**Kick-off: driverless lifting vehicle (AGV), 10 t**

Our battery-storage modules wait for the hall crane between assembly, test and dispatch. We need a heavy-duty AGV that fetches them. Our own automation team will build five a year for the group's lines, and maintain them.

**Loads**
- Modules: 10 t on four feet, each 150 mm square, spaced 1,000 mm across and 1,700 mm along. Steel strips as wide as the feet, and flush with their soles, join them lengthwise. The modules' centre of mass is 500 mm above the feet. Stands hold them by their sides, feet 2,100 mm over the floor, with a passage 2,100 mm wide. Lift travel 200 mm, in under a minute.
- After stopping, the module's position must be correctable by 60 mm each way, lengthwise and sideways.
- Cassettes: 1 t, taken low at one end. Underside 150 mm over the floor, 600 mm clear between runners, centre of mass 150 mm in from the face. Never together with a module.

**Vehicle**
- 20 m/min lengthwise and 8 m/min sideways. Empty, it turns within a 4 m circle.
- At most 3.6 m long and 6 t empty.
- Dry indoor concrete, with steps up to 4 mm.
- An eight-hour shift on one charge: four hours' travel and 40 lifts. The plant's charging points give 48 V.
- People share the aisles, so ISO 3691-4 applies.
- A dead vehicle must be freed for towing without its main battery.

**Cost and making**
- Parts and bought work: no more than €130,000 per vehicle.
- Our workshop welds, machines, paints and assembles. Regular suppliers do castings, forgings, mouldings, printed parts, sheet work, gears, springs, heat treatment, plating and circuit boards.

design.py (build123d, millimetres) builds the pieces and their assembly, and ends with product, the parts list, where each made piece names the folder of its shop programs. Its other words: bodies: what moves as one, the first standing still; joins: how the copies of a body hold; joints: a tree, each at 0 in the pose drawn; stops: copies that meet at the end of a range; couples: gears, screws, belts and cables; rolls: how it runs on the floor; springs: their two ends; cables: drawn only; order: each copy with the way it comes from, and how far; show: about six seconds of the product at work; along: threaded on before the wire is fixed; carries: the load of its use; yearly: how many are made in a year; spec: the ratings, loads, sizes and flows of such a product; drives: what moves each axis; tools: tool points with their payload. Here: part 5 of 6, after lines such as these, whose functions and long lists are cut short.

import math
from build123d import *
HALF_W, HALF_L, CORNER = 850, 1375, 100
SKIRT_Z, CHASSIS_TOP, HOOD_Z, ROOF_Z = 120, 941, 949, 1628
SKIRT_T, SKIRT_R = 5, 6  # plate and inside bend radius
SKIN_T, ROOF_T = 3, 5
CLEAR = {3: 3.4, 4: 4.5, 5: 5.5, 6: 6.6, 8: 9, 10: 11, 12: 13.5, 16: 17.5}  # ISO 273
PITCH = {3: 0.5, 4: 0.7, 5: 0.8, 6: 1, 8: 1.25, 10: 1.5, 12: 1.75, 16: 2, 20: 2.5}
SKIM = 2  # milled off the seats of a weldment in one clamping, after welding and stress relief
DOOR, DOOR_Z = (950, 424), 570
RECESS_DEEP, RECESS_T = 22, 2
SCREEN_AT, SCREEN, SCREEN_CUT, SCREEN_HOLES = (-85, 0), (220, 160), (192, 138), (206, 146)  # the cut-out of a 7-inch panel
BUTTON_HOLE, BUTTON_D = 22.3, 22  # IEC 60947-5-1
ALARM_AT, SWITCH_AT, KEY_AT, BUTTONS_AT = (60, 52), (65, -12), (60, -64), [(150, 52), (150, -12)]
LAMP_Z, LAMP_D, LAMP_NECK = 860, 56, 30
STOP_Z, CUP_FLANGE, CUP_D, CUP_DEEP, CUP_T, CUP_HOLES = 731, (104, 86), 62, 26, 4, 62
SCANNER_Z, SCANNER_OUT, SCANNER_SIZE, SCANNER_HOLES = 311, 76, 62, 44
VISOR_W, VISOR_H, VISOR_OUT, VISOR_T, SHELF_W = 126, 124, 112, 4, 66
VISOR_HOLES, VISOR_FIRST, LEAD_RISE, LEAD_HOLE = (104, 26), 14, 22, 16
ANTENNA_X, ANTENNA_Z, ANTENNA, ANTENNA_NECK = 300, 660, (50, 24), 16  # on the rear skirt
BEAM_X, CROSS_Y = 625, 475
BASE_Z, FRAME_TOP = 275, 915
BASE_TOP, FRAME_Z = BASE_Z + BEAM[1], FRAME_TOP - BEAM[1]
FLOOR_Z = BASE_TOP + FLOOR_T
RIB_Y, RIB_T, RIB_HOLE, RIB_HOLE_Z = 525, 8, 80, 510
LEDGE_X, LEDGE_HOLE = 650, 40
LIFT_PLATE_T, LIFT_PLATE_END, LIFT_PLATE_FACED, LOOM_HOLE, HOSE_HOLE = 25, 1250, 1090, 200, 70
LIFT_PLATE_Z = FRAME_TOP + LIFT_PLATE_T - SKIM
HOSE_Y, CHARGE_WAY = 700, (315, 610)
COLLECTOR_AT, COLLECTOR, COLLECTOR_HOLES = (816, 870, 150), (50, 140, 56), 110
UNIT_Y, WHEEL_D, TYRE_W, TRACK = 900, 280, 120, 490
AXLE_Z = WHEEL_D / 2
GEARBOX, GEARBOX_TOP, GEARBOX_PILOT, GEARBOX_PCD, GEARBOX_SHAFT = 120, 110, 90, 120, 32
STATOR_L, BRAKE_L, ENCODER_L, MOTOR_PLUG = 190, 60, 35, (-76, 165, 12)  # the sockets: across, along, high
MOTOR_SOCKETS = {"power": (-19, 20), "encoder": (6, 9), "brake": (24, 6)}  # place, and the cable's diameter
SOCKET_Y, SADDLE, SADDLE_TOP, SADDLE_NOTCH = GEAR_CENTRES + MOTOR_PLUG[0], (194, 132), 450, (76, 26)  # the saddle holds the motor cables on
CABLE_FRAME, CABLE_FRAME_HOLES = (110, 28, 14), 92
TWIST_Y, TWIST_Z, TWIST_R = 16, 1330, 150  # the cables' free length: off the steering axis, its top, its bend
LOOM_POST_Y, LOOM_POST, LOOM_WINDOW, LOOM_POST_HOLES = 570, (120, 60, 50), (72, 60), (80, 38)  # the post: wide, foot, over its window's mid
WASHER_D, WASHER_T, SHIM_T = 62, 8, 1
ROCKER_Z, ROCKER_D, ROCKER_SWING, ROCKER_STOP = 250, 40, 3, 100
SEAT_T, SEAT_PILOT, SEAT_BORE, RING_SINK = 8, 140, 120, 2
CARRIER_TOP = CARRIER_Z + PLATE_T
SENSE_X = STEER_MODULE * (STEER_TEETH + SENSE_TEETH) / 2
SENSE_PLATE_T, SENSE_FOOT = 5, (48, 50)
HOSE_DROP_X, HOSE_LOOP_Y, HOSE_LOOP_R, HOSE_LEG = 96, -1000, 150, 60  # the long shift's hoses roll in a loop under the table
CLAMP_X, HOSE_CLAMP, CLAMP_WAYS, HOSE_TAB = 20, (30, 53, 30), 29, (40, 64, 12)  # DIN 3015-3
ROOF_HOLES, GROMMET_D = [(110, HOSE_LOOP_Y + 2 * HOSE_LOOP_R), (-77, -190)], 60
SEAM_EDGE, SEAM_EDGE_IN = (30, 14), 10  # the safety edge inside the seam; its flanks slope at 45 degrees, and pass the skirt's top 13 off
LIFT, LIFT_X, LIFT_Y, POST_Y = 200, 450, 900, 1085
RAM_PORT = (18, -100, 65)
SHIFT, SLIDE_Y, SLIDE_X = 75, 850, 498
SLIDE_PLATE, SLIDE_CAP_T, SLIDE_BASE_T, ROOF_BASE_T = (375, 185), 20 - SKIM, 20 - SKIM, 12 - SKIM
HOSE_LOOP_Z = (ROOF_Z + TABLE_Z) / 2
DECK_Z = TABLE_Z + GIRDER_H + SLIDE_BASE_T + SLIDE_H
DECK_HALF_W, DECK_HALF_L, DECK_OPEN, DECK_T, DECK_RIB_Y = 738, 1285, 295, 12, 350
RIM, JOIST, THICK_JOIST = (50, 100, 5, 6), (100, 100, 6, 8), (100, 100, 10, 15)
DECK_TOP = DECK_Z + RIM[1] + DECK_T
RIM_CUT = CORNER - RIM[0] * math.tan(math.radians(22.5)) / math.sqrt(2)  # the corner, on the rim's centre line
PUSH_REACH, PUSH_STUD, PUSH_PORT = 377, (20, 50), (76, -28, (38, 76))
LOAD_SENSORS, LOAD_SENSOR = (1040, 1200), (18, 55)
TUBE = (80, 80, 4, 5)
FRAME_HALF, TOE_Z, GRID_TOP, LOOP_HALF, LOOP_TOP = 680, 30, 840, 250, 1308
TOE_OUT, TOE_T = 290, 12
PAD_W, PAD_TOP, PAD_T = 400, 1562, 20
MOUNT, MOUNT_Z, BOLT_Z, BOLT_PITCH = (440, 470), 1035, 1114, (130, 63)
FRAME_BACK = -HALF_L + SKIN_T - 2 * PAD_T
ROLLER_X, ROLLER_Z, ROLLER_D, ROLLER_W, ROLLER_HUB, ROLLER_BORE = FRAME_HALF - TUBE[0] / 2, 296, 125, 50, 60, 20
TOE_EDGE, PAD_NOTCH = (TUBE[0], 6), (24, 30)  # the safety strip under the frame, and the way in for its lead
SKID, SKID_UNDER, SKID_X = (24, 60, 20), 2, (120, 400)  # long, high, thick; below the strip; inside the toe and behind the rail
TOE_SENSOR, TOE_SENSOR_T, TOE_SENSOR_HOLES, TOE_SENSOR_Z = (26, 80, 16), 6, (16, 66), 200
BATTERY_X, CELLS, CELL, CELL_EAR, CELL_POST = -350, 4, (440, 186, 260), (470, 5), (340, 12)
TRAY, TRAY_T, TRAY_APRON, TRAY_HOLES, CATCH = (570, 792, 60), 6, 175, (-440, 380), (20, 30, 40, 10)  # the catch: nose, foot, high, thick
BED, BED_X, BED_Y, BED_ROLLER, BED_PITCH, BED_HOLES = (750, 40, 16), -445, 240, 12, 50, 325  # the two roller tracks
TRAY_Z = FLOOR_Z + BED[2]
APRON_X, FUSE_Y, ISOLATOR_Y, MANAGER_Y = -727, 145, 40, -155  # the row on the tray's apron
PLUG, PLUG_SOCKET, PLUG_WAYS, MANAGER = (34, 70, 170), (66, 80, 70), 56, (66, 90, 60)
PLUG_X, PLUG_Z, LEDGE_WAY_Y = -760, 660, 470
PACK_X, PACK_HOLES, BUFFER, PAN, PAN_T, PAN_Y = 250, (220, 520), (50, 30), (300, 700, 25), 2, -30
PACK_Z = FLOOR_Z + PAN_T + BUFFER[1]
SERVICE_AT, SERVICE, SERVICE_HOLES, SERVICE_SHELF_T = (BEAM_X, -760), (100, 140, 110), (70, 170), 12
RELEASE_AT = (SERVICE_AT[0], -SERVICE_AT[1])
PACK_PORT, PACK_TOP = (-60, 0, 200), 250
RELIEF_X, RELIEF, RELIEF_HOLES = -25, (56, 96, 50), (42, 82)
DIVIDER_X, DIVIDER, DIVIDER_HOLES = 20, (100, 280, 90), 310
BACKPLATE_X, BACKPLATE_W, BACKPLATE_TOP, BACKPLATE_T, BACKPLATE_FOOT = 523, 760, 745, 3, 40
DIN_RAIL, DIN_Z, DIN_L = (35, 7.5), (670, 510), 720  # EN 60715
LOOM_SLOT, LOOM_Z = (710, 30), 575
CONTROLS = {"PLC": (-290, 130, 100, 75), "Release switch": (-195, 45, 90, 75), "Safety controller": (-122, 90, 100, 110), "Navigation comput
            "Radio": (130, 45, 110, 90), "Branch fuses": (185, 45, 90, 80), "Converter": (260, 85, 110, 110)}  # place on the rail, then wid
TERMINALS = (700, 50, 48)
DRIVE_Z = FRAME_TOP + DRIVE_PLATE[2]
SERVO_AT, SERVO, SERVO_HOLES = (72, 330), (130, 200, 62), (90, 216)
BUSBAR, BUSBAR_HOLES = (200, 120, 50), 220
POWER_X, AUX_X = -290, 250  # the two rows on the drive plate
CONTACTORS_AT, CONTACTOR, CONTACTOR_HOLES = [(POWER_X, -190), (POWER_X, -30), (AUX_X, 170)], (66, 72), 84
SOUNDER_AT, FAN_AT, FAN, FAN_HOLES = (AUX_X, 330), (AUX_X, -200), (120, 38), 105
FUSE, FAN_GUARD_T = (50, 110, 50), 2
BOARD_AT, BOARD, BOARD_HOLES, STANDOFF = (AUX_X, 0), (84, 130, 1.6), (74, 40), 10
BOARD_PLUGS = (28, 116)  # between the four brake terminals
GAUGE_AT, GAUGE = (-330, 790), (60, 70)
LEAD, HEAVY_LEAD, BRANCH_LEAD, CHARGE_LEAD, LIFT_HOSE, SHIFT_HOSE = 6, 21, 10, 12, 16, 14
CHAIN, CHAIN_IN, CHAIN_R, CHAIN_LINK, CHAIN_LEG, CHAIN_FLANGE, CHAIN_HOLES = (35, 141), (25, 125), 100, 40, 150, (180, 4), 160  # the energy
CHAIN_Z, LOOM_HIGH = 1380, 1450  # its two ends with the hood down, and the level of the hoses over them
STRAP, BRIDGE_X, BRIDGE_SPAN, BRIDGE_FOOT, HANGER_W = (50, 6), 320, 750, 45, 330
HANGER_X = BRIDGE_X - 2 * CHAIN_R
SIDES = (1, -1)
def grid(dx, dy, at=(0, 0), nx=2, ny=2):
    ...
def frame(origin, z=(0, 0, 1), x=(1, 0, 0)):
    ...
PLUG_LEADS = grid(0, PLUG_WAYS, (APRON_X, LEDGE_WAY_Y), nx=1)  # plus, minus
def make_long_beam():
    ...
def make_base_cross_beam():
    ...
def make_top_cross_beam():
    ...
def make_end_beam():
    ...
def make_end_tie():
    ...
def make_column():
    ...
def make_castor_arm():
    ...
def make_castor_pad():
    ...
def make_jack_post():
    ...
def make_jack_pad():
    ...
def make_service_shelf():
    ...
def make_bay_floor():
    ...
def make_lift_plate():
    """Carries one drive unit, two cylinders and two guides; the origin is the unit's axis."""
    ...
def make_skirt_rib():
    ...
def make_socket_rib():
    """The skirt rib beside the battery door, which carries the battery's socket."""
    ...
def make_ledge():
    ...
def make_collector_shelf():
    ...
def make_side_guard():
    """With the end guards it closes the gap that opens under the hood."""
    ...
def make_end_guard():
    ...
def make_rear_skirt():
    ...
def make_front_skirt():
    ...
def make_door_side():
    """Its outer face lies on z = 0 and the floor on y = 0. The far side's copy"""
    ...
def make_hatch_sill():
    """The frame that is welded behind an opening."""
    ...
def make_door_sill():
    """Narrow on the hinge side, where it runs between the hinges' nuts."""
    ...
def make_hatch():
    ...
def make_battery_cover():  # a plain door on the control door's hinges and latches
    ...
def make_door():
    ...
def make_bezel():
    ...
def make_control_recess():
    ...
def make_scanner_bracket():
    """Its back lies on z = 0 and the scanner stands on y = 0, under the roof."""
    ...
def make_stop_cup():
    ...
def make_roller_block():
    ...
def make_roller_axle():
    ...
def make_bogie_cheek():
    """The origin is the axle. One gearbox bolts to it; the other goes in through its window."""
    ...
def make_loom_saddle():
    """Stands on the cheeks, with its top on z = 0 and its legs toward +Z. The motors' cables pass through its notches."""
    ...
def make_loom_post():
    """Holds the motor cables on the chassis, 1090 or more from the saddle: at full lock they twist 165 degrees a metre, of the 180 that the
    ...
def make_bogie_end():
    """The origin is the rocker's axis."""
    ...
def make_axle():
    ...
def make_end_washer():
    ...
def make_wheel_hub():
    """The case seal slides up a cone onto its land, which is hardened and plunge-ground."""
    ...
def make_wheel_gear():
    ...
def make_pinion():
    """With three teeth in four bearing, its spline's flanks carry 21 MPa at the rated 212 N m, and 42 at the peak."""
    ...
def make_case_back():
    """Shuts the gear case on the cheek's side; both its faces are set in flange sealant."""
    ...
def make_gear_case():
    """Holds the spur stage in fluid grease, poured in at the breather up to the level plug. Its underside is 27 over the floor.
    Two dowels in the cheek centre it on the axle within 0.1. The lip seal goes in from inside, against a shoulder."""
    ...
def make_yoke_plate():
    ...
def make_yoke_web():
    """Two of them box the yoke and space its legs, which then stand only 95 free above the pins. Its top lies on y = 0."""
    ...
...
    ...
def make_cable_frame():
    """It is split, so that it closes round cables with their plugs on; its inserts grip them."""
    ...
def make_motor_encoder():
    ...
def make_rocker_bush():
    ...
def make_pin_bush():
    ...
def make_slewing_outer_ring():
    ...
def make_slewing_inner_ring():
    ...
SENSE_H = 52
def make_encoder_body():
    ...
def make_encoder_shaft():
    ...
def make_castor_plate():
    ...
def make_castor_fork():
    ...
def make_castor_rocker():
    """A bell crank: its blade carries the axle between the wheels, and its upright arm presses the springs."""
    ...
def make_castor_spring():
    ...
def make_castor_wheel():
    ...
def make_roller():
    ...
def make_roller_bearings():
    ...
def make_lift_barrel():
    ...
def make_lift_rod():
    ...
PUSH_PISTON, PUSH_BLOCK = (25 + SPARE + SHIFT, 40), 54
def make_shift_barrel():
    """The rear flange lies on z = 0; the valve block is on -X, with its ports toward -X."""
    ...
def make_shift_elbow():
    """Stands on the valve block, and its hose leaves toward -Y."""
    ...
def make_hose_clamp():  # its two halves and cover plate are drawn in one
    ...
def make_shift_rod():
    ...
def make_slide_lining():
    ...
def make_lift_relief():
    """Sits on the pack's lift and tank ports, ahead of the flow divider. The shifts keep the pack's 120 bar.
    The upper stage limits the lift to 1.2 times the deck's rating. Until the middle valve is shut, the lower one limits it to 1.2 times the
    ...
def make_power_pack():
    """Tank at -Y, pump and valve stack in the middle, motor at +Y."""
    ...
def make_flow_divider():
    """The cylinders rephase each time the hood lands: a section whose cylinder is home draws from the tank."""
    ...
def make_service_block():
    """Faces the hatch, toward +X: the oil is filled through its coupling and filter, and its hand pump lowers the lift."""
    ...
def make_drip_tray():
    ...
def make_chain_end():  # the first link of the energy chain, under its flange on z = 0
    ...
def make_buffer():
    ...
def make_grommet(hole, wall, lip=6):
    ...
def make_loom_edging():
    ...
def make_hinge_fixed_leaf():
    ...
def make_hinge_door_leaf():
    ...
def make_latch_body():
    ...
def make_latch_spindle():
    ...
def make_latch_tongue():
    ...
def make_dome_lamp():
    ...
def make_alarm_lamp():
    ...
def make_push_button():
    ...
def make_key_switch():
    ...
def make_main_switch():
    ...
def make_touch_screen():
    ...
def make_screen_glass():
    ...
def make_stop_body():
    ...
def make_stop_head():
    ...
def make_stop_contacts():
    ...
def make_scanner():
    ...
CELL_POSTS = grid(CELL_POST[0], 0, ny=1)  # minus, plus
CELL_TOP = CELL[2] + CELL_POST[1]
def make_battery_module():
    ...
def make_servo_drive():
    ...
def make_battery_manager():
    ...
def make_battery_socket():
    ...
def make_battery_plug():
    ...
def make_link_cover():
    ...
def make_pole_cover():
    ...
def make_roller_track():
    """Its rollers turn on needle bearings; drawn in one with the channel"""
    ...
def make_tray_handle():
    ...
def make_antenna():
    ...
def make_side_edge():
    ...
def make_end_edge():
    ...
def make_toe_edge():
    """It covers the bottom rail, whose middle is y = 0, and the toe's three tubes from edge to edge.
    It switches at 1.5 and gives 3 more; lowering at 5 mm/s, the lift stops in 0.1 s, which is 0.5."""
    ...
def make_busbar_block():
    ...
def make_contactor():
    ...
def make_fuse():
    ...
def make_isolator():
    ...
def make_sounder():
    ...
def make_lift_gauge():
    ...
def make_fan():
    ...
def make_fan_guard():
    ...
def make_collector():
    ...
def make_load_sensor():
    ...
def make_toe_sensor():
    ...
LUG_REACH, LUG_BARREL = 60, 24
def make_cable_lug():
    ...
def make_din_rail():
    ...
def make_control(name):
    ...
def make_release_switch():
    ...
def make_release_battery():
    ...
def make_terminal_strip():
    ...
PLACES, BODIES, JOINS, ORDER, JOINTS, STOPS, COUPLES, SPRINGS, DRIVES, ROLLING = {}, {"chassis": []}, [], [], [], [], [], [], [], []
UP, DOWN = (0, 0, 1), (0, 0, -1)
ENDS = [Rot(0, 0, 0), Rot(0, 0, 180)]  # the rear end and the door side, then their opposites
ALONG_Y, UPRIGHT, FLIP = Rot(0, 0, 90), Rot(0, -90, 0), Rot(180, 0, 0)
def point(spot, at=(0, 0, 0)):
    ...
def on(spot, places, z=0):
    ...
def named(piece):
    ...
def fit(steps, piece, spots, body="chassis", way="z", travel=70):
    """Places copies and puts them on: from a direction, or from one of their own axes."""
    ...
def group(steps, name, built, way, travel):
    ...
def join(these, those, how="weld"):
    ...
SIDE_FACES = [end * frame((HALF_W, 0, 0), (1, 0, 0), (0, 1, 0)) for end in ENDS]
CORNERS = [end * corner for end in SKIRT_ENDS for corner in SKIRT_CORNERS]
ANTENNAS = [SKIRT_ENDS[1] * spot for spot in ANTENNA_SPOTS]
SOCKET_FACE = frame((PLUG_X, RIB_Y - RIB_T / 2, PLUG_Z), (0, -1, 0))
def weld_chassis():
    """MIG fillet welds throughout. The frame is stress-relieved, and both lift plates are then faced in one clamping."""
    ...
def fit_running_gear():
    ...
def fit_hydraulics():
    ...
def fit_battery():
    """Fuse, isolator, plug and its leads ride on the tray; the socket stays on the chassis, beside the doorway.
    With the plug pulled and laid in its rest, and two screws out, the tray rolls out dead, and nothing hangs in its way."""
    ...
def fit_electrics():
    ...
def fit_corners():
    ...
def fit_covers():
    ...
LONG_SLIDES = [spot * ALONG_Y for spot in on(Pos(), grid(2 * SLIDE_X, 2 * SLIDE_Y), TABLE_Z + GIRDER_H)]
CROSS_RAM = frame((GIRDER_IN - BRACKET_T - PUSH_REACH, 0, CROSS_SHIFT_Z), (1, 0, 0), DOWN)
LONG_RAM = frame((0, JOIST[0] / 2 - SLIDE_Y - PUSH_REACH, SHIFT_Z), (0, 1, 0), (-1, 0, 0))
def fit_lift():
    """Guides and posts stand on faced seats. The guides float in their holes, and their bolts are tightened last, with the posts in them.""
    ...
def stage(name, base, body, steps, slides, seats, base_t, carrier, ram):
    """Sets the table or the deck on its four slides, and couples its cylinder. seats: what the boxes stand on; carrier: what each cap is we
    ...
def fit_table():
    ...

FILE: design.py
def fit_deck():
    steps, middle = [], DECK_Z + RIM[1] / 2
    beams = fit(steps, "Deck beam", [Pos(s * (DECK_OPEN + JOIST[0] / 2), 0, middle) * ALONG_Y for s in (-1, 1)], "deck", UP)
    rows = (-SLIDE_Y, SLIDE_Y, -DECK_RIB_Y, DECK_RIB_Y)
    joists = fit(steps, "Deck joist", [Pos(0, y, middle) for y in rows], "deck", UP, 150)
    ends = fit(steps, "Deck end", [end * Pos(0, -RIM_Y, middle) for end in ENDS], "deck", "-y")
    join(beams, joists + ends)
    under = []
    for beam, s in zip(beams, (-1, 1)):
        arms = fit(steps, "Deck arm", [Pos(s * (DECK_OPEN + JOIST[0] + DECK_ARM_L / 2), y, middle) for y in rows], "deck", (s, 0, 0))
        side = fit(steps, "Deck side", [Pos(s * RIM_X, 0, middle) * Rot(0, 0, 90 * s)], "deck", "-y")
        corners = fit(steps, "Deck corner", [Pos(s * (RIM_X - RIM_CUT / 2), t * (RIM_Y - RIM_CUT / 2), middle) * Rot(0, 0, s * (90 + 45 * t)) for t in (-1, 1)], "deck", "-y")
        join([beam] + side, arms)
        join(side, corners)
        JOINS.extend([a, b, "weld"] for a, b in zip(corners, ends))
        join(fit(steps, "Deck plate", [Rot(0, 0, 90 - 90 * s) * Pos(0, 0, DECK_TOP - DECK_T)], "deck"), [beam] + side + arms)
        under += arms[:2]
    lug = fit(steps, "Rod lug", [LONG_RAM * Pos(0, 0, PUSH_REACH)], "deck")
    join(joists[:1], lug)
    fit(steps, "Load sensor", on(Pos(), grid(*LOAD_SENSORS), DECK_TOP - 1), "deck", DOWN)
    fit(steps, "Sensor nut", [spot * FLIP for spot in on(Pos(), grid(*LOAD_SENSORS), DECK_TOP - DECK_T)], "deck")
    stage("long shift", "table", "deck", steps, LONG_SLIDES, named("Slide base"), SLIDE_BASE_T, under, LONG_RAM)

def fit_toe_frame():
    steps, half = [], TUBE[0] / 2
    face = frame((0, FRAME_BACK - half, 0), (0, -1, 0))  # the tubes' middle plane: x across, y up
    low, high = TOE_Z + half, GRID_TOP - half
    bottom = fit(steps, "Frame rail", [face * Pos(0, low)], "hood")
    bars = fit(steps, "Frame bar", [face * Pos(s * LOOP_X, (low + high) / 2) * ALONG_Y for s in SIDES], "hood")
    bars += fit(steps, "Middle bar", [face * Pos(0, (low + high) / 2) * ALONG_Y], "hood")
    top = fit(steps, "Frame rail", [face * Pos(0, high) * Rot(0, 0, 180)], "hood", UP)
    stiles = fit(steps, "Frame stile", [face * Pos(s * ROLLER_X, (low + high) / 2) * Rot(0, 0, 90 * s) for s in SIDES], "hood", "-y")
    join(bottom + top, bars + stiles)
    hands = (Rot(0, 0, 0), FLIP)
    posts = fit(steps, "Loop post", [face * Pos(s * LOOP_X, GRID_TOP + LOOP_POST_L / 2) * ALONG_Y * hand for s, hand in zip(SIDES, hands)], "hood", UP)
    head = fit(steps, "Loop head", [face * Pos(0, LOOP_TOP - half) * Rot(0, 0, 180)], "hood", UP)
    join(top + head, posts)
    join(fit(steps, "Mounting plate", [face * Pos(0, MOUNT_Z, -half - PAD_T)], "hood", "-z"), top + head + posts)
    toe = Pos(0, FRAME_BACK - TUBE[0], low) * Rot(0, 0, 180)
    arms = fit(steps, "Toe arm", [toe * Pos(s * LOOP_X, TOE_ARM_L / 2) * ALONG_Y * hand for s, hand in zip(SIDES, hands)], "hood", "x")
    nose = fit(steps, "Loop head", [toe * Pos(0, TOE_ARM_L) * Rot(0, 0, 180)], "hood", "-y")
    join(bottom + nose, arms)
    join(fit(steps, "Toe plate", [toe * Pos(0, TOE_OUT / 2, half)], "hood"), arms + nose + bars)
    for tube, x, y in zip(nose + bottom, SKID_X, (FRAME_BACK - TOE_OUT, FRAME_BACK)):
        join([tube], fit(steps, "Toe skid", [frame((s * x, y, TOE_Z - TOE_EDGE[1] - SKID_UNDER), (1, 0, 0), (0, 1, 0)) for s in SIDES], "hood", DOWN))
    join(fit(steps, "Toe edge", [Pos(0, FRAME_BACK - half, TOE_Z)], "hood", DOWN), bottom + arms + nose, "glue")  # after painting
    sensors = [frame((s * LOOP_X, FRAME_BACK, TOE_SENSOR_Z), (0, 1, 0)) for s in SIDES]
    fit(steps, "Toe sensor", sensors, "hood")
    fit(steps, "Cap screw M4x10", [p for spot in sensors for p in on(spot, grid(*TOE_SENSOR_HOLES), TOE_SENSOR_T)], "hood")
    group(ORDER, "toe frame", steps, (0, -1, 0), 100)
    fit(ORDER, "Washer M16", on(face, FRAME_BOLTS, -half), "hood")
    fit(ORDER, "Cap screw M16x40", on(face, FRAME_BOLTS, 3 - half), "hood")


def fit_hood_panels():
    for face in SIDE_FACES:
        for piece, places, screws in (("Middle panel", [0], MID_PANEL_SCREWS), ("End panel", [-END_PANEL_Y, END_PANEL_Y], END_PANEL_SCREWS)):
            fit(ORDER, piece, on(face, [(y, (HOOD_Z + ROOF_Z) / 2) for y in places], -SKIN_T), "hood")
            fit(ORDER, "Cover screw M5x10", [p for y in places for p in on(face * Pos(y, PANEL_MID_Z), screws)], "hood")


for stage_of_build in (weld_chassis, fit_running_gear, fit_hydraulics, fit_battery, fit_electrics, fit_corners, fit_lift, fit_table, fit_deck, fit_toe_frame, fit_hood_panels, fit_covers):
    stage_of_build()



CABLES = []
BEND = 3.6  # radius, in diameters
POWER, PLUS, SIGNAL, HOSE, BRAID = "#e8721c plastic", "red plastic", "grey plastic", "black rubber", "stainless steel"
DROP_X, STRIP_X, STRIP_FACE, STRIP_TOP = 490, BACKPLATE_X + 24, BACKPLATE_X + TERMINALS[2], DIN_Z[1] + TERMINALS[1] / 2
WIRE_Z, BUSBAR_TOP, SERVO_TOP, CONTACTOR_TOP = DRIVE_Z + 25, DRIVE_Z + BUSBAR[2], DRIVE_Z + SERVO[2], DRIVE_Z + CONTACTOR[1]
BOARD_WIRE_Z = DRIVE_Z + STANDOFF + BOARD[2] + 4


def cable(d, finish, *route):
    """route: the corners of its way, with their radius if it isn't the usual one; a name among them says which body holds those that follow."""
    body, corners = "chassis", []
    for step in route:
        if isinstance(step, str):
            body = step
        else:
            corners.append((body, Vector(step[:3]), step[3] if len(step) > 3 else BEND * d))
    ways = [(b[1] - a[1]).normalized() for a, b in zip(corners, corners[1:])]
    through = [(*corners[0][:2], ways[0])]
    for (body, at, radius), into, out in zip(corners[1:], ways, ways[1:]):
        reach = radius * math.tan(math.radians(into.get_angle(out)) / 2)
        for spot, way in ((at - into * reach, into), (at + out * reach, out)):
            through += [(body, spot, way)] * ((spot - through[-1][1]).length > 0.01)
    through.append((*corners[-1][:2], ways[-1]))
    CABLES.append({"d": d, "finish": finish, "through": [[body, [round(v, 1) for v in at], [round(v, 3) for v in way]] for body, at, way in through]})


def to_strip(y, z):
    """Down behind the backplate, through its slot and into the terminal strip."""
    return "chassis", (DROP_X, y, z), (DROP_X, y, LOOM_Z), (STRIP_X, y, LOOM_Z), (STRIP_X, y, STRIP_TOP)


def through_chain(y, high):
    """Down through the hanger, round the energy chain, and up through the bridge."""
    low = CHAIN_Z - CHAIN_LEG - CHAIN_R
    return "hood", (HANGER_X, y, high), (HANGER_X, y, low, CHAIN_R), "chassis", (BRIDGE_X, y, low, CHAIN_R), (BRIDGE_X, y, high)


def wire_battery():
    lug_x, top = BATTERY_X + CELL_POSTS[0][0] - LUG_REACH, TRAY_Z + TRAY_T
    lug_z, low, end = top + CELL_TOP + LUG_BARREL / 2, top + 25, BATTERY_X - CELL[0] / 2
    plug_y = SOCKET_FACE.position.Y - PLUG[2]
    for colour, (_, y), way, row in ((PLUS, CELL_SPOTS[-1], -1, ((FUSE_Y, FUSE[1]), (ISOLATOR_Y, CONTACTOR[0]))), (HOSE, CELL_SPOTS[0], 1, ((MANAGER_Y, MANAGER[1]),))):
        inlets, outlets = ([(APRON_X, at + s * way * long / 2, low) for at, long in row] for s in (-1, 1))
        cable(HEAVY_LEAD, colour, (lug_x, y, lug_z), (lug_x - 80, y, lug_z), (APRON_X, y, low), inlets[0])
        for outlet, inlet in zip(outlets, inlets[1:]):
            cable(HEAVY_LEAD, colour, outlet, inlet)
        x, y, z = APRON_X + 18 * way, outlets[-1][1], PLUG_Z - way * PLUG_WAYS / 2  # the plug's lead, whose bow gives as it is pulled
        cable(HEAVY_LEAD, colour, (x, y, low), (x, y + 80 * way, low), (PLUG_X, y + 80 * way, z), (PLUG_X, plug_y, z))
    x = PLUG_X + 17
    cable(4, SIGNAL, (x, MANAGER_Y, top + MANAGER[2]), (x, MANAGER_Y, PLUG_Z), (x, plug_y, PLUG_Z))  # the manager's CAN, to the plug's signal contacts
    for k, (_, y) in enumerate(CELL_SPOTS):  # cell taps and thermistors
        x, pin, z = end - 40 - 8 * k, MANAGER_Y + 12 * (1.5 - k), top + 120 + 8 * k
        cable(LEAD, SIGNAL, (end, y + 40, z), (x, y + 40, z), (x, pin, z), (APRON_X, pin, z), (APRON_X, pin, top + MANAGER[2]))


def wire_power():
    half, (first, second, charger), (plus, minus) = CONTACTOR[0] / 2, [y for _, y in CONTACTORS_AT], PLUG_LEADS

    def from_socket(terminal, hole, z):
        x, y, top = point(SOCKET_FACE, (0, PLUG_SOCKET[1] / 2, terminal))
        return (x, y, top), (x, y, top + 40), (*hole, FRAME_TOP - 50), (*hole, z)

    cable(HEAVY_LEAD, PLUS, *from_socket(48, plus, 1000), (-480, second, 1000), (-400, second, WIRE_Z), (POWER_X - half, second, WIRE_Z))
    cable(HEAVY_LEAD, PLUS, (POWER_X, second - half, WIRE_Z), (POWER_X, first + half, WIRE_Z))
    middle = (POWER_X + half - BUSBAR[0] / 2) / 2
    cable(HEAVY_LEAD, PLUS, (POWER_X + half, first, WIRE_Z), (middle, first, WIRE_Z), (middle, second, WIRE_Z), (-BUSBAR[0] / 2, second, WIRE_Z))
    cable(BRANCH_LEAD, PLUS, (POWER_X, second + half, WIRE_Z), (POWER_X, 45, WIRE_Z), (-BUSBAR[0] / 2, 45, WIRE_Z))  # ahead of the contactors: controls and precharge
    cable(HEAVY_LEAD, HOSE, *from_socket(22, minus, 1060), (-60, 30, 1060), (-60, 30, BUSBAR_TOP))
    cable(4, SIGNAL, *from_socket(64, (plus[0] - 12, plus[1] - 6), 1035), (-480, -120, 1035), *to_strip(-120, 1035))  # the manager's CAN
    for pole, colour in zip(SIDES, (PLUS, HOSE)):
        for x, y in SERVO_SPOTS:
            cable(BRANCH_LEAD, colour, (x + 14 * pole, math.copysign(BUSBAR[1] / 2, y), WIRE_Z), (x + 14 * pole, y - math.copysign(SERVO[1] / 2, y), WIRE_Z))
        y = 10 * pole
        cable(BRANCH_LEAD, colour, (75, y, BUSBAR_TOP), (75, y, 1040), (375, 80 + y, 1040), (375, 80 + y, 830), (PACK_X, 130 + y, 830), (PACK_X, 130 + y, PACK_Z + 190))
        x, (way_x, way_y), low = COLLECTOR_AT[0] + y, CHARGE_WAY, COLLECTOR_AT[2] - 14
        up = [(x, COLLECTOR_AT[1] - COLLECTOR[1] / 2, low), (x, way_y - y, low), (way_x, way_y - y, low)]
        if pole > 0:
            cable(CHARGE_LEAD, colour, *up, (way_x, way_y - y, 1045), (AUX_X, charger, 1045), (AUX_X, charger, CONTACTOR_TOP))
        else:
            cable(CHARGE_LEAD, colour, *up, (way_x, way_y - y, 1070), (0, 30, 1070), (0, 30, BUSBAR_TOP))
    cable(CHARGE_LEAD, PLUS, (AUX_X - half, charger, WIRE_Z), (150, charger, WIRE_Z), (150, 40, WIRE_Z), (BUSBAR[0] / 2, 40, WIRE_Z))
    y, top = CONTROLS["Converter"][0], DIN_Z[0] + CONTROLS["Converter"][2] / 2
    cable(8, POWER, (50, 40, BUSBAR_TOP), (50, 40, 1090), (520, y, 1090), (520, y, top + 30), (580, y, top + 30), (580, y, top))


def wire_drive_units():
    """The motors' cables are torsion-rated. They are gripped on the saddle and on the post, and nowhere between."""
    socket_z, gripped = AXLE_Z + GEARBOX_TOP + MOTOR_PLUG[1] + MOTOR_PLUG[2], SADDLE_TOP + CABLE_FRAME[2]
    for name, end in (("front", -1), ("rear", 1)):
        y = end * UNIT_Y
        for side in SIDES:
            socket_y, bore_y, drive_x, outer = y + side * SOCKET_Y, y + side * TWIST_Y, side * SERVO_AT[0], side * end * TWIST_Y
            arch, drop_y = TWIST_Z + outer, end * (SERVO_AT[1] + SERVO[1] / 2 - 15)
            for kind, (across, d) in MOTOR_SOCKETS.items():
                x, drop = side * across, (drive_x + side * across, drop_y)
                up = [name + " rocker", (x, socket_y, socket_z), (x, socket_y, gripped + 30), (x, bore_y, gripped + 73),
                      "chassis", (x, bore_y, arch, TWIST_R + outer), (x, end * (LOOM_POST_Y - 30), arch), (*drop, arch)]
                if kind == "brake":
                    plug, over = BOARD_AT[0] + side * BOARD_PLUGS[0] / 2, 1140 + 10 * side
                    cable(d, SIGNAL, *up, (*drop, over), (plug, end * 110, over), (plug, end * 110, BOARD_WIRE_Z), (plug, end * (BOARD_PLUGS[1] / 2 + 4), BOARD_WIRE_Z))
                else:
                    cable(d, POWER if kind == "power" else "green plastic", *up, (*drop, SERVO_TOP))
            lane = end * (245 - 7 * side)
            cable(LEAD, SIGNAL, (drive_x, lane, SERVO_TOP), (drive_x, lane, SERVO_TOP + 28), *to_strip(lane, SERVO_TOP + 28))
        top = CARRIER_TOP + SENSE_PLATE_T + SENSE_H
        cable(LEAD, SIGNAL, name + " carrier", (SENSE_X, y, top), (SENSE_X, y, top + 30), "chassis", (DROP_X, y, top + 30), *to_strip(end * 342, top + 30))


def wire_controls():
    for y, _, high, _ in CONTROLS.values():
        cable(10, SIGNAL, (STRIP_FACE - 8, y, STRIP_TOP), (STRIP_FACE - 8, y, DIN_Z[0] - high / 2))
    for (x, y), lane in zip(CONTACTORS_AT, (-170, -72)):
        cable(LEAD, SIGNAL, (x, y, CONTACTOR_TOP), (x, y, CONTACTOR_TOP + 26), *to_strip(lane, CONTACTOR_TOP + 26))
    for (x, y), half, z in ((CONTACTORS_AT[2], CONTACTOR[0] / 2, WIRE_Z), (SOUNDER_AT, CONTACTOR[0] / 2, WIRE_Z), (FAN_AT, FAN[0] / 2, WIRE_Z)):
        cable(LEAD, SIGNAL, (x + half, y, z), *to_strip(y, z))
    x, z = BOARD_AT[0] + BOARD[0] / 2 - 3, BOARD_WIRE_Z
    cable(LEAD, SIGNAL, (x, 0, z), (x + 30, 0, z), *to_strip(70, z))
    x, z = BOARD_AT[0] - BOARD[0] / 2 + 3, BOARD_WIRE_Z  # the brake release: from the board, and from its battery
    cable(LEAD, SIGNAL, (x, 0, z), (x - 30, 0, z), (x - 30, -90, z + 50), *to_strip(-90, z + 50))
    x, y, z = RELEASE_AT[0] - SERVICE[0] / 2, RELEASE_AT[1], BASE_TOP + SERVICE[2] - 20
    cable(LEAD, SIGNAL, (x, y, z), (DROP_X, y, z), *to_strip(300, z))
    x, z = PACK_X + RELIEF_X + 16, PACK_Z + PACK_TOP + RELIEF[2] + 45  # the valve of the lift's low stage
    cable(LEAD, SIGNAL, (x, 0, z), (x + 20, 0, z), (x + 100, -100, z), *to_strip(-100, z))
    x, y, z = -GAUGE_AT[0], -GAUGE_AT[1], LIFT_PLATE_Z + 50
    cable(LEAD, SIGNAL, (x, y + GAUGE[0] / 2, z), (x, y + 200, z), *to_strip(-310, z))
    cable(LEAD, SIGNAL, (PACK_X - PACK_PORT[0], -25, LOOM_Z), *to_strip(-25, LOOM_Z)[-2:])  # valves and pressure sensor
    for corner in CORNERS:
        side, end = (math.copysign(1, v) for v in tuple(corner.position)[:2])
        z = RIB_HOLE_Z - 10 * side
        lamp = [point(corner, (0, LAMP_Z, -deep)) for deep in (20, 90)]
        stop = [point(corner, (0, STOP_Z - 19, -60))]
        scanner = [point(corner, (0, SCANNER_Z + LEAD_RISE, out)) for out in (SCANNER_OUT - SCANNER_SIZE / 2, -30)]
        for k, start in enumerate((lamp, stop, scanner)):
            x, y, _ = start[-1]
            hole, lane = 755 + 15 * k, end * (335 - 12 * k)
            lying = BASE_TOP + LEAD / 2  # from the far side, it is tied along the end tie
            across = [(x, y, lying), (BEAM_X, y, lying), (706 + 9 * k, y, z)] if side < 0 else [(x, y, z)]
            cable(LEAD, SIGNAL, *start, *across, (hole, end * 620, z), (hole, lane, z), (STRIP_FACE, lane, z))
    for spot, s in zip(ANTENNAS, SIDES):
        start, (x, y, z) = point(spot, (0, 0, -15)), point(spot, (0, 0, -110 - 10 * s))
        hole, low, (radio, *_, deep) = 770 - 5 * s, RIB_HOLE_Z + 26, CONTROLS["Radio"]
        cable(5, HOSE, start, (x, y, z), (BEAM_X, y, z), (hole - 30, y, low + 40), (hole, 620, low), (hole, 380, low), (680, radio + 10 * s, low), (680, radio + 10 * s, DIN_Z[0]), (BACKPLATE_X + deep, radio + 10 * s, DIN_Z[0]))
    face = HALF_W - SKIRT_T - RECESS_DEEP + RECESS_T
    for k, ((y, rise), deep) in enumerate(((SCREEN_AT, 36), (KEY_AT, 40), (SWITCH_AT, 55), (ALARM_AT, 40), (BUTTONS_AT[1], 40), (BUTTONS_AT[0], 40))):
        x, z, lane, high, terminal = 715 + 8 * k, DOOR_Z + rise, 380 - 8 * k, 748 - 7 * k, 190 + 12 * k
        cable(5, SIGNAL, "door", (face - deep, y, z), (x, y, z), (x, 200, high), (810, lane, high), (810, lane, 560), "chassis", (690, lane, 560), (690, lane, high),
              (655, terminal, high), (655, terminal, DIN_Z[1]), (STRIP_FACE, terminal, DIN_Z[1]))


def pipe_lift():
    pack, divider = PACK_X + PACK_PORT[0], DIVIDER_X + DIVIDER[0] / 2
    high, low, top, port_z = PACK_Z + PACK_PORT[2], FLOOR_Z + DIVIDER[2] / 2, FLOOR_Z + DIVIDER[2], LIFT_PLATE_Z + RAM_PORT[2]
    for end in SIDES:
        y = end * DIVIDER[1] / 8
        cable(LIFT_HOSE, HOSE, (pack, y, high), ((pack + divider) / 2, y, high), ((pack + divider) / 2, y, low), (divider, y, low))
        for side, section, z in ((1, 3 * y, 600), (-1, y, 660)):
            for port in SIDES:
                x, turn, ram = DIVIDER_X + 25 * port, end * (470 - 18 * port * side), side * LIFT_X + RAM_PORT[0] * port
                cable(LIFT_HOSE, HOSE, (x, section, top), (x, section, z), (x, turn, z), (ram, turn, z), (ram, end * HOSE_Y, z), (ram, end * HOSE_Y, port_z), (ram, end * (LIFT_Y + RAM_PORT[1]), port_z))
    x, y = SERVICE_AT[0] - SERVICE[0] / 2, SERVICE_AT[1]  # from the service block: to the tank, the valves' return and the rod sides
    cable(SHIFT_HOSE, HOSE, (x, y - 40, 490), (470, y - 40, 490), (470, -450, 490), (PACK_X, -450, 490), (PACK_X, -350, 490))
    cable(SHIFT_HOSE, HOSE, (x, y, 510), (420, y, 510), (420, 0, 510), (PACK_X - PACK_PORT[0], 0, 510))
    cable(SHIFT_HOSE, HOSE, (x, y + 40, 530), (450, y + 40, 530), (450, -470, 530), (DIVIDER_X, -470, 530), (DIVIDER_X, -330, 530), (DIVIDER_X, -250, low), (DIVIDER_X, 2 - DIVIDER[1] / 2, low))


def pipe_deck():
    (nose_x, nose_y), (mid_x, mid_y) = ROOF_HOLES
    riser, stack = 430, PACK_Z + PACK_TOP

    def to_pack(y):
        return *through_chain(y, LOOM_HIGH), (riser, y, LOOM_HIGH), (riser, y, 790), (PACK_X + 30, y + 32, 790), (PACK_X + 30, y + 32, stack)

    def round_loop(z, inside=0):
        """From the table's clamp to the roof's. The loop rolls half as far as the table shifts, so each leg keeps 22 of its 60, and the radius stays."""
        radius = HOSE_LOOP_R - inside
        x = CLAMP_X - HOSE_CLAMP[0] / 2 - HOSE_LEG - radius
        return (x, HOSE_LOOP_Y + inside, z, radius), "hood", (x, nose_y - inside, z, radius)

    for s in SIDES:  # the chain's links fold as the hood moves, and are drawn as its two side bands
        cable(CHAIN[1] - CHAIN_IN[1], "black plastic", *through_chain(s * CHAIN[1] / 2, CHAIN_Z - CHAIN_LINK))
    for along, pair in zip(PUSH_PORT[2], (-1, 1)):
        x, y, z = point(LONG_RAM, (-PUSH_PORT[0], PUSH_PORT[1], along))
        hole, level, lane = (nose_x + 6 + 9 * pair, nose_y), HOSE_LOOP_Z + pair * CLAMP_WAYS / 2, -47.5 - 7.5 * pair
        cable(SHIFT_HOSE, BRAID, "table", (x, y, z), (x, y, z - 22), (HOSE_DROP_X, y, z - 56), (HOSE_DROP_X, y, level), (HOSE_DROP_X, HOSE_LOOP_Y, level), *round_loop(level),
              (*hole, level), (*hole, LOOM_HIGH), (9 * pair - 18, lane, LOOM_HIGH), *to_pack(lane))
        x, y, z = point(CROSS_RAM, (-PUSH_PORT[0], PUSH_PORT[1], along))
        hole, lane = (mid_x + 9 * pair, mid_y + 12), lane + 30
        cable(SHIFT_HOSE, BRAID, "hood", (x, y, z), (x, y - 40, z), (*hole, z), (*hole, LOOM_HIGH), (hole[0], lane, LOOM_HIGH), *to_pack(lane))
    lanes = [1 + 7 * k for k in range(6)] + [42 + 5 * k for k in range(4)]
    holes = [(mid_x + 7 * (2.5 - k), mid_y - 8) for k in range(6)]
    under = LOOM_HIGH - 20  # the sensor leads run below the hoses

    def down_from(hole, lane):
        return (*hole, under), (min(hole[0], 0), lane, under), *through_chain(lane, under), *to_strip(lane, under)

    (x, y, z), hole, inside = point(LONG_RAM, (-PUSH_BLOCK + 12, -10, 91)), (nose_x, nose_y - 14), 25  # tied inside the hoses' loop
    cable(LEAD, SIGNAL, "table", (x, y, z), (x, HOSE_LOOP_Y + 35, z), (x, HOSE_LOOP_Y + 35, HOSE_LOOP_Z), (0, HOSE_LOOP_Y + inside, HOSE_LOOP_Z), *round_loop(HOSE_LOOP_Z, inside),
          (x, nose_y - inside, HOSE_LOOP_Z), (*hole, HOSE_LOOP_Z), *down_from(hole, lanes[0]))
    x, y, z = point(CROSS_RAM, (-PUSH_BLOCK + 12, -22, 57))
    cable(LEAD, SIGNAL, "hood", (x, y, z), (x, y - 60, z), (x, y - 100, z + 60), (*holes[1], z + 60), *down_from(holes[1], lanes[1]))
    for k, (x, y) in enumerate(grid(*LOAD_SENSORS)[::-1], 2):
        z, turn = DECK_Z - 10 * k, mid_y - math.copysign(300, y)  # it runs past the hole and back, which gives the shifts their slack
        cable(LEAD, SIGNAL, "deck", (x, y, DECK_TOP - 1 - LOAD_SENSOR[1]), (x, y, z), (math.copysign(150, x), y, z), (math.copysign(150, x), turn, z), "hood", (*holes[k], z - 20), *down_from(holes[k], lanes[k]))
    riser, behind, notch, strip = -HALF_L + 65, FRAME_BACK + 6, HOOD_Z + PAD_NOTCH[1] / 2, TOE_Z - TOE_EDGE[1] / 2

    def from_frame(bar, x, lane):
        """Up the back of a bar, behind the mounting plate, and in through the pad's notch."""
        return ((bar, behind, 720), (bar, behind + PAD_T, 770), (x, behind + PAD_T, 900), (x, behind + PAD_T, notch), (x, riser, notch), (x, riser, under),
                (x - 110, riser + 200, under), (x - 110, lane, under), *through_chain(lane, under), *to_strip(lane, under))

    cable(4, SIGNAL, "hood", (0, FRAME_BACK, strip), (0, behind + 12, strip), (0, behind, TOE_Z + TUBE[1]), *from_frame(0, 0, lanes[7]))
    for s in SIDES:
        cable(4, SIGNAL, "hood", (s * LOOP_X, behind + 5, TOE_SENSOR_Z + TOE_SENSOR[1] / 4), *from_frame(s * LOOP_X, 6 * s, lanes[7 - s]))
    z = HOOD_Z - SEAM_EDGE[1] / 2  # the seam's four edges are plugged end to end
    cable(4, SIGNAL, "hood", (-125, SEAM_EDGE_IN + SEAM_EDGE[0] - SEAM_EDGE[1] / 2 - HALF_L, z), (-125, riser, z), *down_from((-125, riser), lanes[9]))


for run in (wire_battery, wire_power, wire_drive_units, wire_controls, pipe_lift, pipe_deck):
    run()


def copies(shape, piece):
    return [spot * shape for spot in PLACES[piece]]


if __name__ == "__main__":
    assembly = Compound(children=[
        *copies(make_long_beam(), "Long beam"),  # Long beam
        *copies(make_base_cross_beam(), "Base cross beam"),  # Base cross beam
        *copies(make_end_tie(), "End tie"),  # End tie
        *copies(make_castor_arm(), "Castor arm"),  # Castor arm
        *copies(make_castor_pad(), "Castor pad"),  # Castor pad
        *copies(make_column(), "Column"),  # Column
        *copies(make_jack_post(), "Jack post"),  # Jack post
        *copies(make_jack_pad(), "Jack pad"),  # Jack pad
        *copies(make_service_shelf(), "Service shelf"),  # Service shelf
        *copies(make_bay_floor(), "Bay floor"),  # Bay floor
        *copies(make_tray_catch(), "Tray catch"),  # Tray catch
        *copies(make_tray_keeper(), "Tray keeper"),  # Tray keeper
        *copies(make_top_cross_beam(), "Top cross beam"),  # Top cross beam
        *copies(make_end_beam(), "End beam"),  # End beam
        *copies(make_lift_plate(), "Lift plate"),  # Lift plate
        *copies(make_skirt_rib(), "Skirt rib"),  # Skirt rib
        *copies(make_socket_rib(), "Socket rib"),  # Socket rib
        *copies(make_ledge(), "Ledge"),  # Ledge
        *copies(make_door_side(), "Door side"),  # Door side
        *copies(make_hatch_sill(), "Hatch sill"),  # Hatch sill
        *copies(make_door_sill(), "Door sill"),  # Door sill
        *copies(make_collector_shelf(), "Collector shelf"),  # Collector shelf
        *copies(make_front_skirt(), "Front skirt"),  # Front skirt
        *copies(make_rear_skirt(), "Rear skirt"),  # Rear skirt
        *copies(make_axle(), "Axle"),  # Axle
        *copies(make_bogie_cheek(), "Bogie cheek"),  # Bogie cheek
        *copies(make_bogie_end(), "Bogie end"),  # Bogie end
        *copies(make_loom_saddle(), "Loom saddle"),  # Loom saddle
        *copies(make_rocker_bush(), "Rocker bush"),  # Rocker bush
        *copies(make_gearbox_output(), "Gearbox output"),  # Gearbox output
        *copies(make_gearbox_input(), "Gearbox input"),  # Gearbox input
        *copies(make_gearbox_case(), "Gearbox case"),  # Gearbox case
        *copies(make_case_back(), "Case back"),  # Case back
        *copies(make_pinion(), "Pinion"),  # Pinion
        *copies(make_washer(13, 37, 3), "Large washer"),  # Large washer
        *copies(make_motor_stator(), "Motor stator"),  # Motor stator
        *copies(make_motor_rotor(), "Motor rotor"),  # Motor rotor
        *copies(make_motor_brake(), "Motor brake"),  # Motor brake
        *copies(make_motor_encoder(), "Motor encoder"),  # Motor encoder
        *copies(make_gear_case(), "Gear case"),  # Gear case
        *copies(make_case_seal(), "Case seal"),  # Case seal
        *copies(make_dowel(), "Dowel"),  # Dowel
        *copies(make_breather(), "Breather"),  # Breather
        *copies(make_screw_plug(), "Screw plug"),  # Screw plug
        *copies(make_grease_nipple(), "Grease nipple"),  # Grease nipple
        *copies(make_wheel_hub(), "Wheel hub"),  # Wheel hub
        *copies(make_wheel_gear(), "Wheel gear"),  # Wheel gear
        *copies(make_bearing_cup(), "Bearing cup"),  # Bearing cup
        *copies(make_bearing_cone(), "Bearing cone"),  # Bearing cone
        *copies(make_hub_seal(), "Hub seal"),  # Hub seal
        *copies(make_washer(35, 45, SHIM_T), "Bearing shim"),  # Bearing shim
        *copies(make_end_washer(), "End washer"),  # End washer
        *copies(make_hub_cap(), "Hub cap"),  # Hub cap
        *copies(make_tyre(), "Tyre"),  # Tyre
        *copies(make_cable_frame(), "Cable frame"),  # Cable frame
        *copies(make_yoke_plate(), "Yoke plate"),  # Yoke plate
        *copies(make_yoke_web(), "Yoke web"),  # Yoke web
        *copies(make_yoke_leg(), "Yoke leg"),  # Yoke leg
        *copies(make_carrier(), "Carrier"),  # Carrier
        *copies(make_pin_socket(), "Pin socket"),  # Pin socket

        *copies(make_steering_peg(), "Steering peg"),  # Steering peg
        *copies(make_peg_keeper(), "Peg keeper"),  # Peg keeper
        *copies(make_spring_pin(), "Spring pin"),  # Spring pin
        *copies(make_pin_keeper(), "Pin keeper"),  # Pin keeper
        *copies(make_slewing_outer_ring(), "Slewing outer ring"),  # Slewing outer ring
        *copies(make_slewing_inner_ring(), "Slewing inner ring"),  # Slewing inner ring
        *copies(make_ring_seat(), "Ring seat"),  # Ring seat
        *copies(make_grommet(SEAT_BORE, 3 * SEAT_T), "Ring grommet"),  # Ring grommet
        *copies(make_steering_gear(), "Steering gear"),  # Steering gear
        *copies(make_encoder_plate(), "Encoder plate"),  # Encoder plate
        *copies(make_encoder_body(), "Encoder body"),  # Encoder body
        *copies(make_encoder_shaft(), "Encoder shaft"),  # Encoder shaft
        *copies(make_encoder_pinion(), "Encoder pinion"),  # Encoder pinion
        *copies(make_set_screw(), "Set screw"),  # Set screw
        *copies(make_rocker_pin(), "Rocker pin"),  # Rocker pin
        *copies(make_washer(ROCKER_D, 50, SHIM_T), "Rocker shim"),  # Rocker shim
        *copies(make_spring(), "Spring"),  # Spring
        *copies(make_spring_sleeve(), "Spring sleeve"),  # Spring sleeve
        *copies(make_sleeve_flange(), "Sleeve flange"),  # Sleeve flange
        *copies(make_pin_bush(), "Pin bush"),  # Pin bush
        *copies(make_castor_wheel(), "Castor wheel"),  # Castor wheel
        *copies(make_castor_plate(), "Castor plate"),  # Castor plate
        *copies(make_castor_fork(), "Castor fork"),  # Castor fork
        *copies(make_castor_rocker(), "Castor rocker"),  # Castor rocker
        *copies(make_castor_spring(), "Castor spring"),  # Castor spring
        *copies(make_roller_axle(), "Roller axle"),  # Roller axle
        *copies(make_roller(), "Roller"),  # Roller
        *copies(make_roller_bearings(), "Roller bearings"),  # Roller bearings
        *copies(make_roller_block(), "Roller block"),  # Roller block
        *copies(make_drip_tray(), "Drip tray"),  # Drip tray
        *copies(make_buffer(), "Buffer"),  # Buffer
        *copies(make_lock_nut(10), "Lock nut M10"),  # Lock nut M10
        *copies(make_power_pack(), "Power pack"),  # Power pack
        *copies(make_lift_relief(), "Lift relief"),  # Lift relief
        *copies(make_flow_divider(), "Flow divider"),  # Flow divider
        *copies(make_service_block(), "Service block"),  # Service block
        *copies(make_roller_track(), "Roller track"),  # Roller track
        *copies(make_battery_tray(), "Battery tray"),  # Battery tray
        *copies(make_plug_rest(), "Plug rest"),  # Plug rest
        *copies(make_battery_module(), "Battery module"),  # Battery module
        *copies(make_battery_manager(), "Battery manager"),  # Battery manager
        *copies(make_battery_socket(), "Battery socket"),  # Battery socket
        *copies(make_tray_handle(), "Tray handle"),  # Tray handle
        *copies(make_battery_link(), "Battery link"),  # Battery link
        *copies(make_cable_lug(), "Cable lug"),  # Cable lug
        *copies(make_washer(8.4, 18, 2), "Contact washer"),  # Contact washer
        *copies(make_link_cover(), "Link cover"),  # Link cover
        *copies(make_pole_cover(), "Pole cover"),  # Pole cover
        *copies(make_washer(CLEAR[8], 20, BED[2]), "Tray spacer"),  # Tray spacer
        *copies(make_battery_plug(), "Battery plug"),  # Battery plug
        *copies(make_grommet(LEDGE_HOLE, SKIRT_T, lip=4), "Ledge grommet"),  # Ledge grommet
        *copies(make_backplate(), "Backplate"),  # Backplate
        *copies(make_din_rail(), "DIN rail"),  # DIN rail
        *copies(make_lock_nut(5), "Lock nut M5"),  # Lock nut M5
        *copies(make_loom_edging(), "Loom edging"),  # Loom edging
        *copies(make_control("PLC"), "PLC"),  # PLC
        *copies(make_control("Safety controller"), "Safety controller"),  # Safety controller
        *copies(make_control("Navigation computer"), "Navigation computer"),  # Navigation computer
        *copies(make_control("Radio"), "Radio"),  # Radio
        *copies(make_control("Branch fuses"), "Branch fuses"),  # Branch fuses
        *copies(make_control("Converter"), "Converter"),  # Converter
        *copies(make_release_switch(), "Release switch"),  # Release switch
        *copies(make_release_battery(), "Release battery"),  # Release battery
        *copies(make_terminal_strip(), "Terminal strip"),  # Terminal strip
        *copies(make_drive_plate(), "Drive plate"),  # Drive plate
        *copies(make_servo_drive(), "Servo drive"),  # Servo drive
        *copies(make_busbar_block(), "Busbar block"),  # Busbar block
        *copies(make_contactor(), "Contactor"),  # Contactor
        *copies(make_fuse(), "Fuse"),  # Fuse
        *copies(make_isolator(), "Isolator"),  # Isolator
        *copies(make_sounder(), "Sounder"),  # Sounder
        *copies(make_lift_gauge(), "Lift gauge"),  # Lift gauge
        *copies(make_standoff(), "Standoff"),  # Standoff
        *copies(make_brake_board(), "Brake board"),  # Brake board
        *copies(make_fan_guard(), "Fan guard"),  # Fan guard
        *copies(make_fan(), "Fan"),  # Fan
        *copies(make_loom_bridge(), "Loom bridge"),  # Loom bridge
        *copies(make_grommet(HOSE_HOLE, LIFT_PLATE_T - SKIM), "Hose grommet"),  # Hose grommet
        *copies(make_grommet(LOOM_HOLE, LIFT_PLATE_T - SKIM), "Loom grommet"),  # Loom grommet
        *copies(make_loom_post(), "Loom post"),  # Loom post
        *copies(make_collector(), "Collector"),  # Collector
        *copies(make_antenna(), "Antenna"),  # Antenna
        *copies(make_nut(ANTENNA_NECK, 20, 4), "Antenna nut"),  # Antenna nut
        *copies(make_grommet(RIB_HOLE, RIB_T), "Rib grommet"),  # Rib grommet
        *copies(make_dome_lamp(), "Dome lamp"),  # Dome lamp
        *copies(make_nut(LAMP_NECK, 36, 5), "Lamp nut"),  # Lamp nut
        *copies(make_stop_cup(), "Stop cup"),  # Stop cup
        *copies(make_stop_body(), "Stop body"),  # Stop body
        *copies(make_stop_head(), "Stop head"),  # Stop head
        *copies(make_nut(BUTTON_D, 26, 5), "Panel nut"),  # Panel nut
        *copies(make_stop_contacts(), "Stop contacts"),  # Stop contacts
        *copies(make_scanner_bracket(), "Scanner bracket"),  # Scanner bracket
        *copies(make_grommet(LEAD_HOLE, SKIRT_T + VISOR_T, lip=3), "Lead grommet"),  # Lead grommet
        *copies(make_scanner(), "Scanner"),  # Scanner
        *copies(make_hood_long_beam(), "Hood long beam"),  # Hood long beam
        *copies(make_hood_cross_beam(), "Hood cross beam"),  # Hood cross beam
        *copies(make_hood_end_beam(), "Hood end beam"),  # Hood end beam
        *copies(make_lift_pad(), "Lift pad"),  # Lift pad
        *copies(make_hood_outrigger(), "Hood outrigger"),  # Hood outrigger
        *copies(make_side_rail(), "Side rail"),  # Side rail
        *copies(make_hood_upright(), "Hood upright"),  # Hood upright
        *copies(make_mast(), "Mast"),  # Mast
        *copies(make_mast_foot(), "Mast foot"),  # Mast foot
        *copies(make_frame_pad(), "Frame pad"),  # Frame pad
        *copies(make_front_rail(), "Front rail"),  # Front rail
        *copies(make_roof(), "Roof"),  # Roof
        *copies(make_loom_hanger(), "Loom hanger"),  # Loom hanger
        *copies(make_hood_front(), "Hood front"),  # Hood front
        *copies(make_hood_rear(), "Hood rear"),  # Hood rear
        *copies(make_rear_rail(), "Rear rail"),  # Rear rail
        *copies(make_corner_plate(), "Corner plate"),  # Corner plate
        *copies(make_roof_base(), "Roof base"),  # Roof base
        *copies(make_roof_bracket(), "Roof bracket"),  # Roof bracket
        *copies(make_roof_gusset(), "Roof gusset"),  # Roof gusset
        *copies(make_side_edge(), "Side edge"),  # Side edge
        *copies(make_end_edge(), "End edge"),  # End edge
        *copies(make_guide_tube(), "Guide tube"),  # Guide tube
        *copies(make_guide_flange(), "Guide flange"),  # Guide flange
        *copies(make_guide_liner(), "Guide liner"),  # Guide liner
        *copies(make_guide_post(), "Guide post"),  # Guide post
        *copies(make_post_flange(), "Post flange"),  # Post flange
        *copies(make_thrust_seat(), "Thrust seat"),  # Thrust seat
        *copies(make_lift_barrel(), "Lift barrel"),  # Lift barrel
        *copies(make_lift_rod(), "Lift rod"),  # Lift rod
        *copies(make_side_guard(), "Side guard"),  # Side guard
        *copies(make_end_guard(), "End guard"),  # End guard
        *copies(make_rod_keeper(), "Rod keeper"),  # Rod keeper
        *copies(make_stop_collar(), "Stop collar"),  # Stop collar
        *copies(make_chain_end(), "Chain fixed end"),  # Chain fixed end
        *copies(make_chain_end(), "Chain moving end"),  # Chain moving end
        *copies(make_grommet(GROMMET_D, ROOF_T), "Roof grommet"),  # Roof grommet
        *copies(make_table_girder(), "Table girder"),  # Table girder
        *copies(make_girder_web(), "Girder web"),  # Girder web
        *copies(make_table_tie(), "Table tie"),  # Table tie
        *copies(make_table_nose(), "Table nose"),  # Table nose
        *copies(make_nose_bracket(), "Nose bracket"),  # Nose bracket
        *copies(make_nose_gusset(), "Nose gusset"),  # Nose gusset
        *copies(make_nose_doubler(), "Nose doubler"),  # Nose doubler
        *copies(make_nose_rib(), "Nose rib"),  # Nose rib
        *copies(make_nose_heel(), "Nose heel"),  # Nose heel
        *copies(make_hose_tab(), "Hose tab"),  # Hose tab
        *copies(make_hose_clamp(), "Hose clamp"),  # Hose clamp
        *copies(make_rod_lug(), "Rod lug"),  # Rod lug
        *copies(make_slide_base(), "Slide base"),  # Slide base
        *copies(make_slide_cap(), "Slide cap"),  # Slide cap
        *copies(make_slide_shoe(), "Slide shoe"),  # Slide shoe
        *copies(make_slide_lining(), "Slide lining"),  # Slide lining
        *copies(make_slide_box(), "Slide box"),  # Slide box
        *copies(make_gib_shim(), "Gib shim"),  # Gib shim
        *copies(make_slide_gib(), "Slide gib"),  # Slide gib
        *copies(make_free_gib(), "Free gib"),  # Free gib
        *copies(make_washer(10.5, 20, 2), "Washer M10"),  # Washer M10
        *copies(make_slide_end(), "Slide end"),  # Slide end
        *copies(make_shift_barrel(), "Shift barrel"),  # Shift barrel
        *copies(make_shift_rod(), "Shift rod"),  # Shift rod
        *copies(make_shift_elbow(), "Shift elbow"),  # Shift elbow
        *copies(make_washer(21, 37, 3), "Washer M20"),  # Washer M20
        *copies(make_lock_nut(20), "Lock nut M20"),  # Lock nut M20
        *copies(make_deck_beam(), "Deck beam"),  # Deck beam
        *copies(make_deck_joist(), "Deck joist"),  # Deck joist
        *copies(make_deck_end(), "Deck end"),  # Deck end
        *copies(make_deck_arm(), "Deck arm"),  # Deck arm
        *copies(make_deck_side(), "Deck side"),  # Deck side
        *copies(make_deck_corner(), "Deck corner"),  # Deck corner
        *copies(make_deck_plate(), "Deck plate"),  # Deck plate
        *copies(make_load_sensor(), "Load sensor"),  # Load sensor
        *copies(make_nut(LOAD_SENSOR[0], 24, 4), "Sensor nut"),  # Sensor nut
        *copies(make_frame_rail(), "Frame rail"),  # Frame rail
        *copies(make_frame_bar(), "Frame bar"),  # Frame bar
        *copies(make_middle_bar(), "Middle bar"),  # Middle bar
        *copies(make_frame_stile(), "Frame stile"),  # Frame stile
        *copies(make_loop_post(), "Loop post"),  # Loop post
        *copies(make_loop_head(), "Loop head"),  # Loop head
        *copies(make_mounting_plate(), "Mounting plate"),  # Mounting plate
        *copies(make_toe_arm(), "Toe arm"),  # Toe arm
        *copies(make_toe_plate(), "Toe plate"),  # Toe plate
        *copies(make_toe_edge(), "Toe edge"),  # Toe edge
        *copies(make_toe_skid(), "Toe skid"),  # Toe skid
        *copies(make_toe_sensor(), "Toe sensor"),  # Toe sensor
        *copies(make_washer(17, 30, 3), "Washer M16"),  # Washer M16
        *copies(make_middle_panel(), "Middle panel"),  # Middle panel
        *copies(make_end_panel(), "End panel"),  # End panel
        *copies(make_hatch(), "Hatch"),  # Hatch
        *copies(make_battery_cover(), "Battery cover"),  # Battery cover
        *copies(make_door(), "Door"),  # Door
        *copies(make_control_recess(), "Control recess"),  # Control recess
        *copies(make_bezel(), "Bezel"),  # Bezel
        *copies(make_touch_screen(), "Touch screen"),  # Touch screen
        *copies(make_screen_glass(), "Screen glass"),  # Screen glass
        *copies(make_lock_nut(4), "Lock nut M4"),  # Lock nut M4
        *copies(make_alarm_lamp(), "Alarm lamp"),  # Alarm lamp
        *copies(make_main_switch(), "Main switch"),  # Main switch
        *copies(make_key_switch(), "Key switch"),  # Key switch
        *copies(make_push_button(), "Push button"),  # Push button
        *copies(make_latch_body(), "Latch body"),  # Latch body
        *copies(make_latch_spindle(), "Latch spindle"),  # Latch spindle
        *copies(make_latch_tongue(), "Latch tongue"),  # Latch tongue
        *copies(make_hinge_fixed_leaf(), "Hinge fixed leaf"),  # Hinge fixed leaf
        *copies(make_hinge_door_leaf(), "Hinge door leaf"),  # Hinge door leaf
        *copies(make_lock_nut(6), "Lock nut M6"),  # Lock nut M6
        *copies(make_button_screw(3, 6), "Button screw M3x6"),  # Button screw M3x6
        *copies(make_button_screw(4, 6), "Button screw M4x6"),  # Button screw M4x6
        *copies(make_button_screw(4, 12), "Button screw M4x12"),  # Button screw M4x12
        *copies(make_button_screw(5, 8), "Button screw M5x8"),  # Button screw M5x8
        *copies(make_button_screw(5, 10), "Button screw M5x10"),  # Button screw M5x10
        *copies(make_button_screw(5, 12), "Button screw M5x12"),  # Button screw M5x12
        *copies(make_cap_screw(4, 10), "Cap screw M4x10"),  # Cap screw M4x10
        *copies(make_cap_screw(4, 50), "Cap screw M4x50"),  # Cap screw M4x50
        *copies(make_cap_screw(6, 12), "Cap screw M6x12"),  # Cap screw M6x12
        *copies(make_cap_screw(6, 20), "Cap screw M6x20"),  # Cap screw M6x20
        *copies(make_cap_screw(6, 60), "Cap screw M6x60"),  # Cap screw M6x60
        *copies(make_cap_screw(8, 12), "Cap screw M8x12"),  # Cap screw M8x12
        *copies(make_cap_screw(8, 16), "Cap screw M8x16"),  # Cap screw M8x16
        *copies(make_cap_screw(8, 20), "Cap screw M8x20"),  # Cap screw M8x20
        *copies(make_cap_screw(8, 30), "Cap screw M8x30"),  # Cap screw M8x30
        *copies(make_cap_screw(8, 50), "Cap screw M8x50"),  # Cap screw M8x50
        *copies(make_cap_screw(8, 55), "Cap screw M8x55"),  # Cap screw M8x55
        *copies(make_cap_screw(10, 16), "Cap screw M10x16"),  # Cap screw M10x16
        *copies(make_cap_screw(10, 20), "Cap screw M10x20"),  # Cap screw M10x20
        *copies(make_cap_screw(10, 25), "Cap screw M10x25"),  # Cap screw M10x25
        *copies(make_cap_screw(10, 35), "Cap screw M10x35"),  # Cap screw M10x35
        *copies(make_cap_screw(10, 40), "Cap screw M10x40"),  # Cap screw M10x40
        *copies(make_cap_screw(10, 50), "Cap screw M10x50"),  # Cap screw M10x50
        *copies(make_cap_screw(12, 35), "Cap screw M12x35"),  # Cap screw M12x35
        *copies(make_cap_screw(12, 40), "Cap screw M12x40"),  # Cap screw M12x40
        *copies(make_cap_screw(12, 45), "Cap screw M12x45"),  # Cap screw M12x45
        *copies(make_cap_screw(12, 70), "Cap screw M12x70"),  # Cap screw M12x70
        *copies(make_cap_screw(16, 25), "Cap screw M16x25"),  # Cap screw M16x25
        *copies(make_cap_screw(16, 35), "Cap screw M16x35"),  # Cap screw M16x35
        *copies(make_cap_screw(16, 40), "Cap screw M16x40"),  # Cap screw M16x40
        *copies(make_cap_screw(16, 45), "Cap screw M16x45"),  # Cap screw M16x45
        *copies(make_cap_screw(16, 55), "Cap screw M16x55"),  # Cap screw M16x55
        *copies(make_button_screw(5, 10), "Cover screw M5x10"),  # Cover screw M5x10
        *copies(make_button_screw(8, 16), "Cover screw M8x16"),  # Cover screw M8x16
        *copies(make_button_screw(8, 25), "Cover screw M8x25"),  # Cover screw M8x25
        *copies(make_hex_bolt(6, 12), "Hex bolt M6x12"),  # Hex bolt M6x12
        *copies(make_hex_bolt(8, 16), "Hex bolt M8x16"),  # Hex bolt M8x16
        *copies(make_hex_bolt(8, 40), "Hex bolt M8x40"),  # Hex bolt M8x40
        *copies(make_hex_bolt(12, 25), "Hex bolt M12x25"),  # Hex bolt M12x25
        *copies(make_hex_bolt(16, 35), "Hex bolt M16x35"),  # Hex bolt M16x35
        *copies(make_hex_bolt(16, 40), "Hex bolt M16x40"),  # Hex bolt M16x40
        *copies(make_sunk_screw(6, 20), "Sunk screw M6x20"),  # Sunk screw M6x20
    ])


def made(material, finish, *names):
    return {name: {"folder": name.lower().replace(" ", "_"), "material": material, "finish": finish} for name in names}


def unit(what, material, finish, **parts):
    """The parts of one bought unit: each is its grams, or its entries."""
    return {name.replace("_", " "): {"bought": what, "material": material, "finish": finish, **(part if isinstance(part, dict) else {"grams": part})} for name, part in parts.items()}


def thread(d, start, end, male=False, pitch=None):
    return {"male": male, "d": d, "pitch": pitch or PITCH[d], "from": list(start), "to": list(end)}


def taps(d, places, start, end, face=Pos()):
    return [thread(d, point(face, (x, y, start)), point(face, (x, y, end))) for x, y in places]


YELLOW, BLACK = "#f5b211 paint", "black paint"
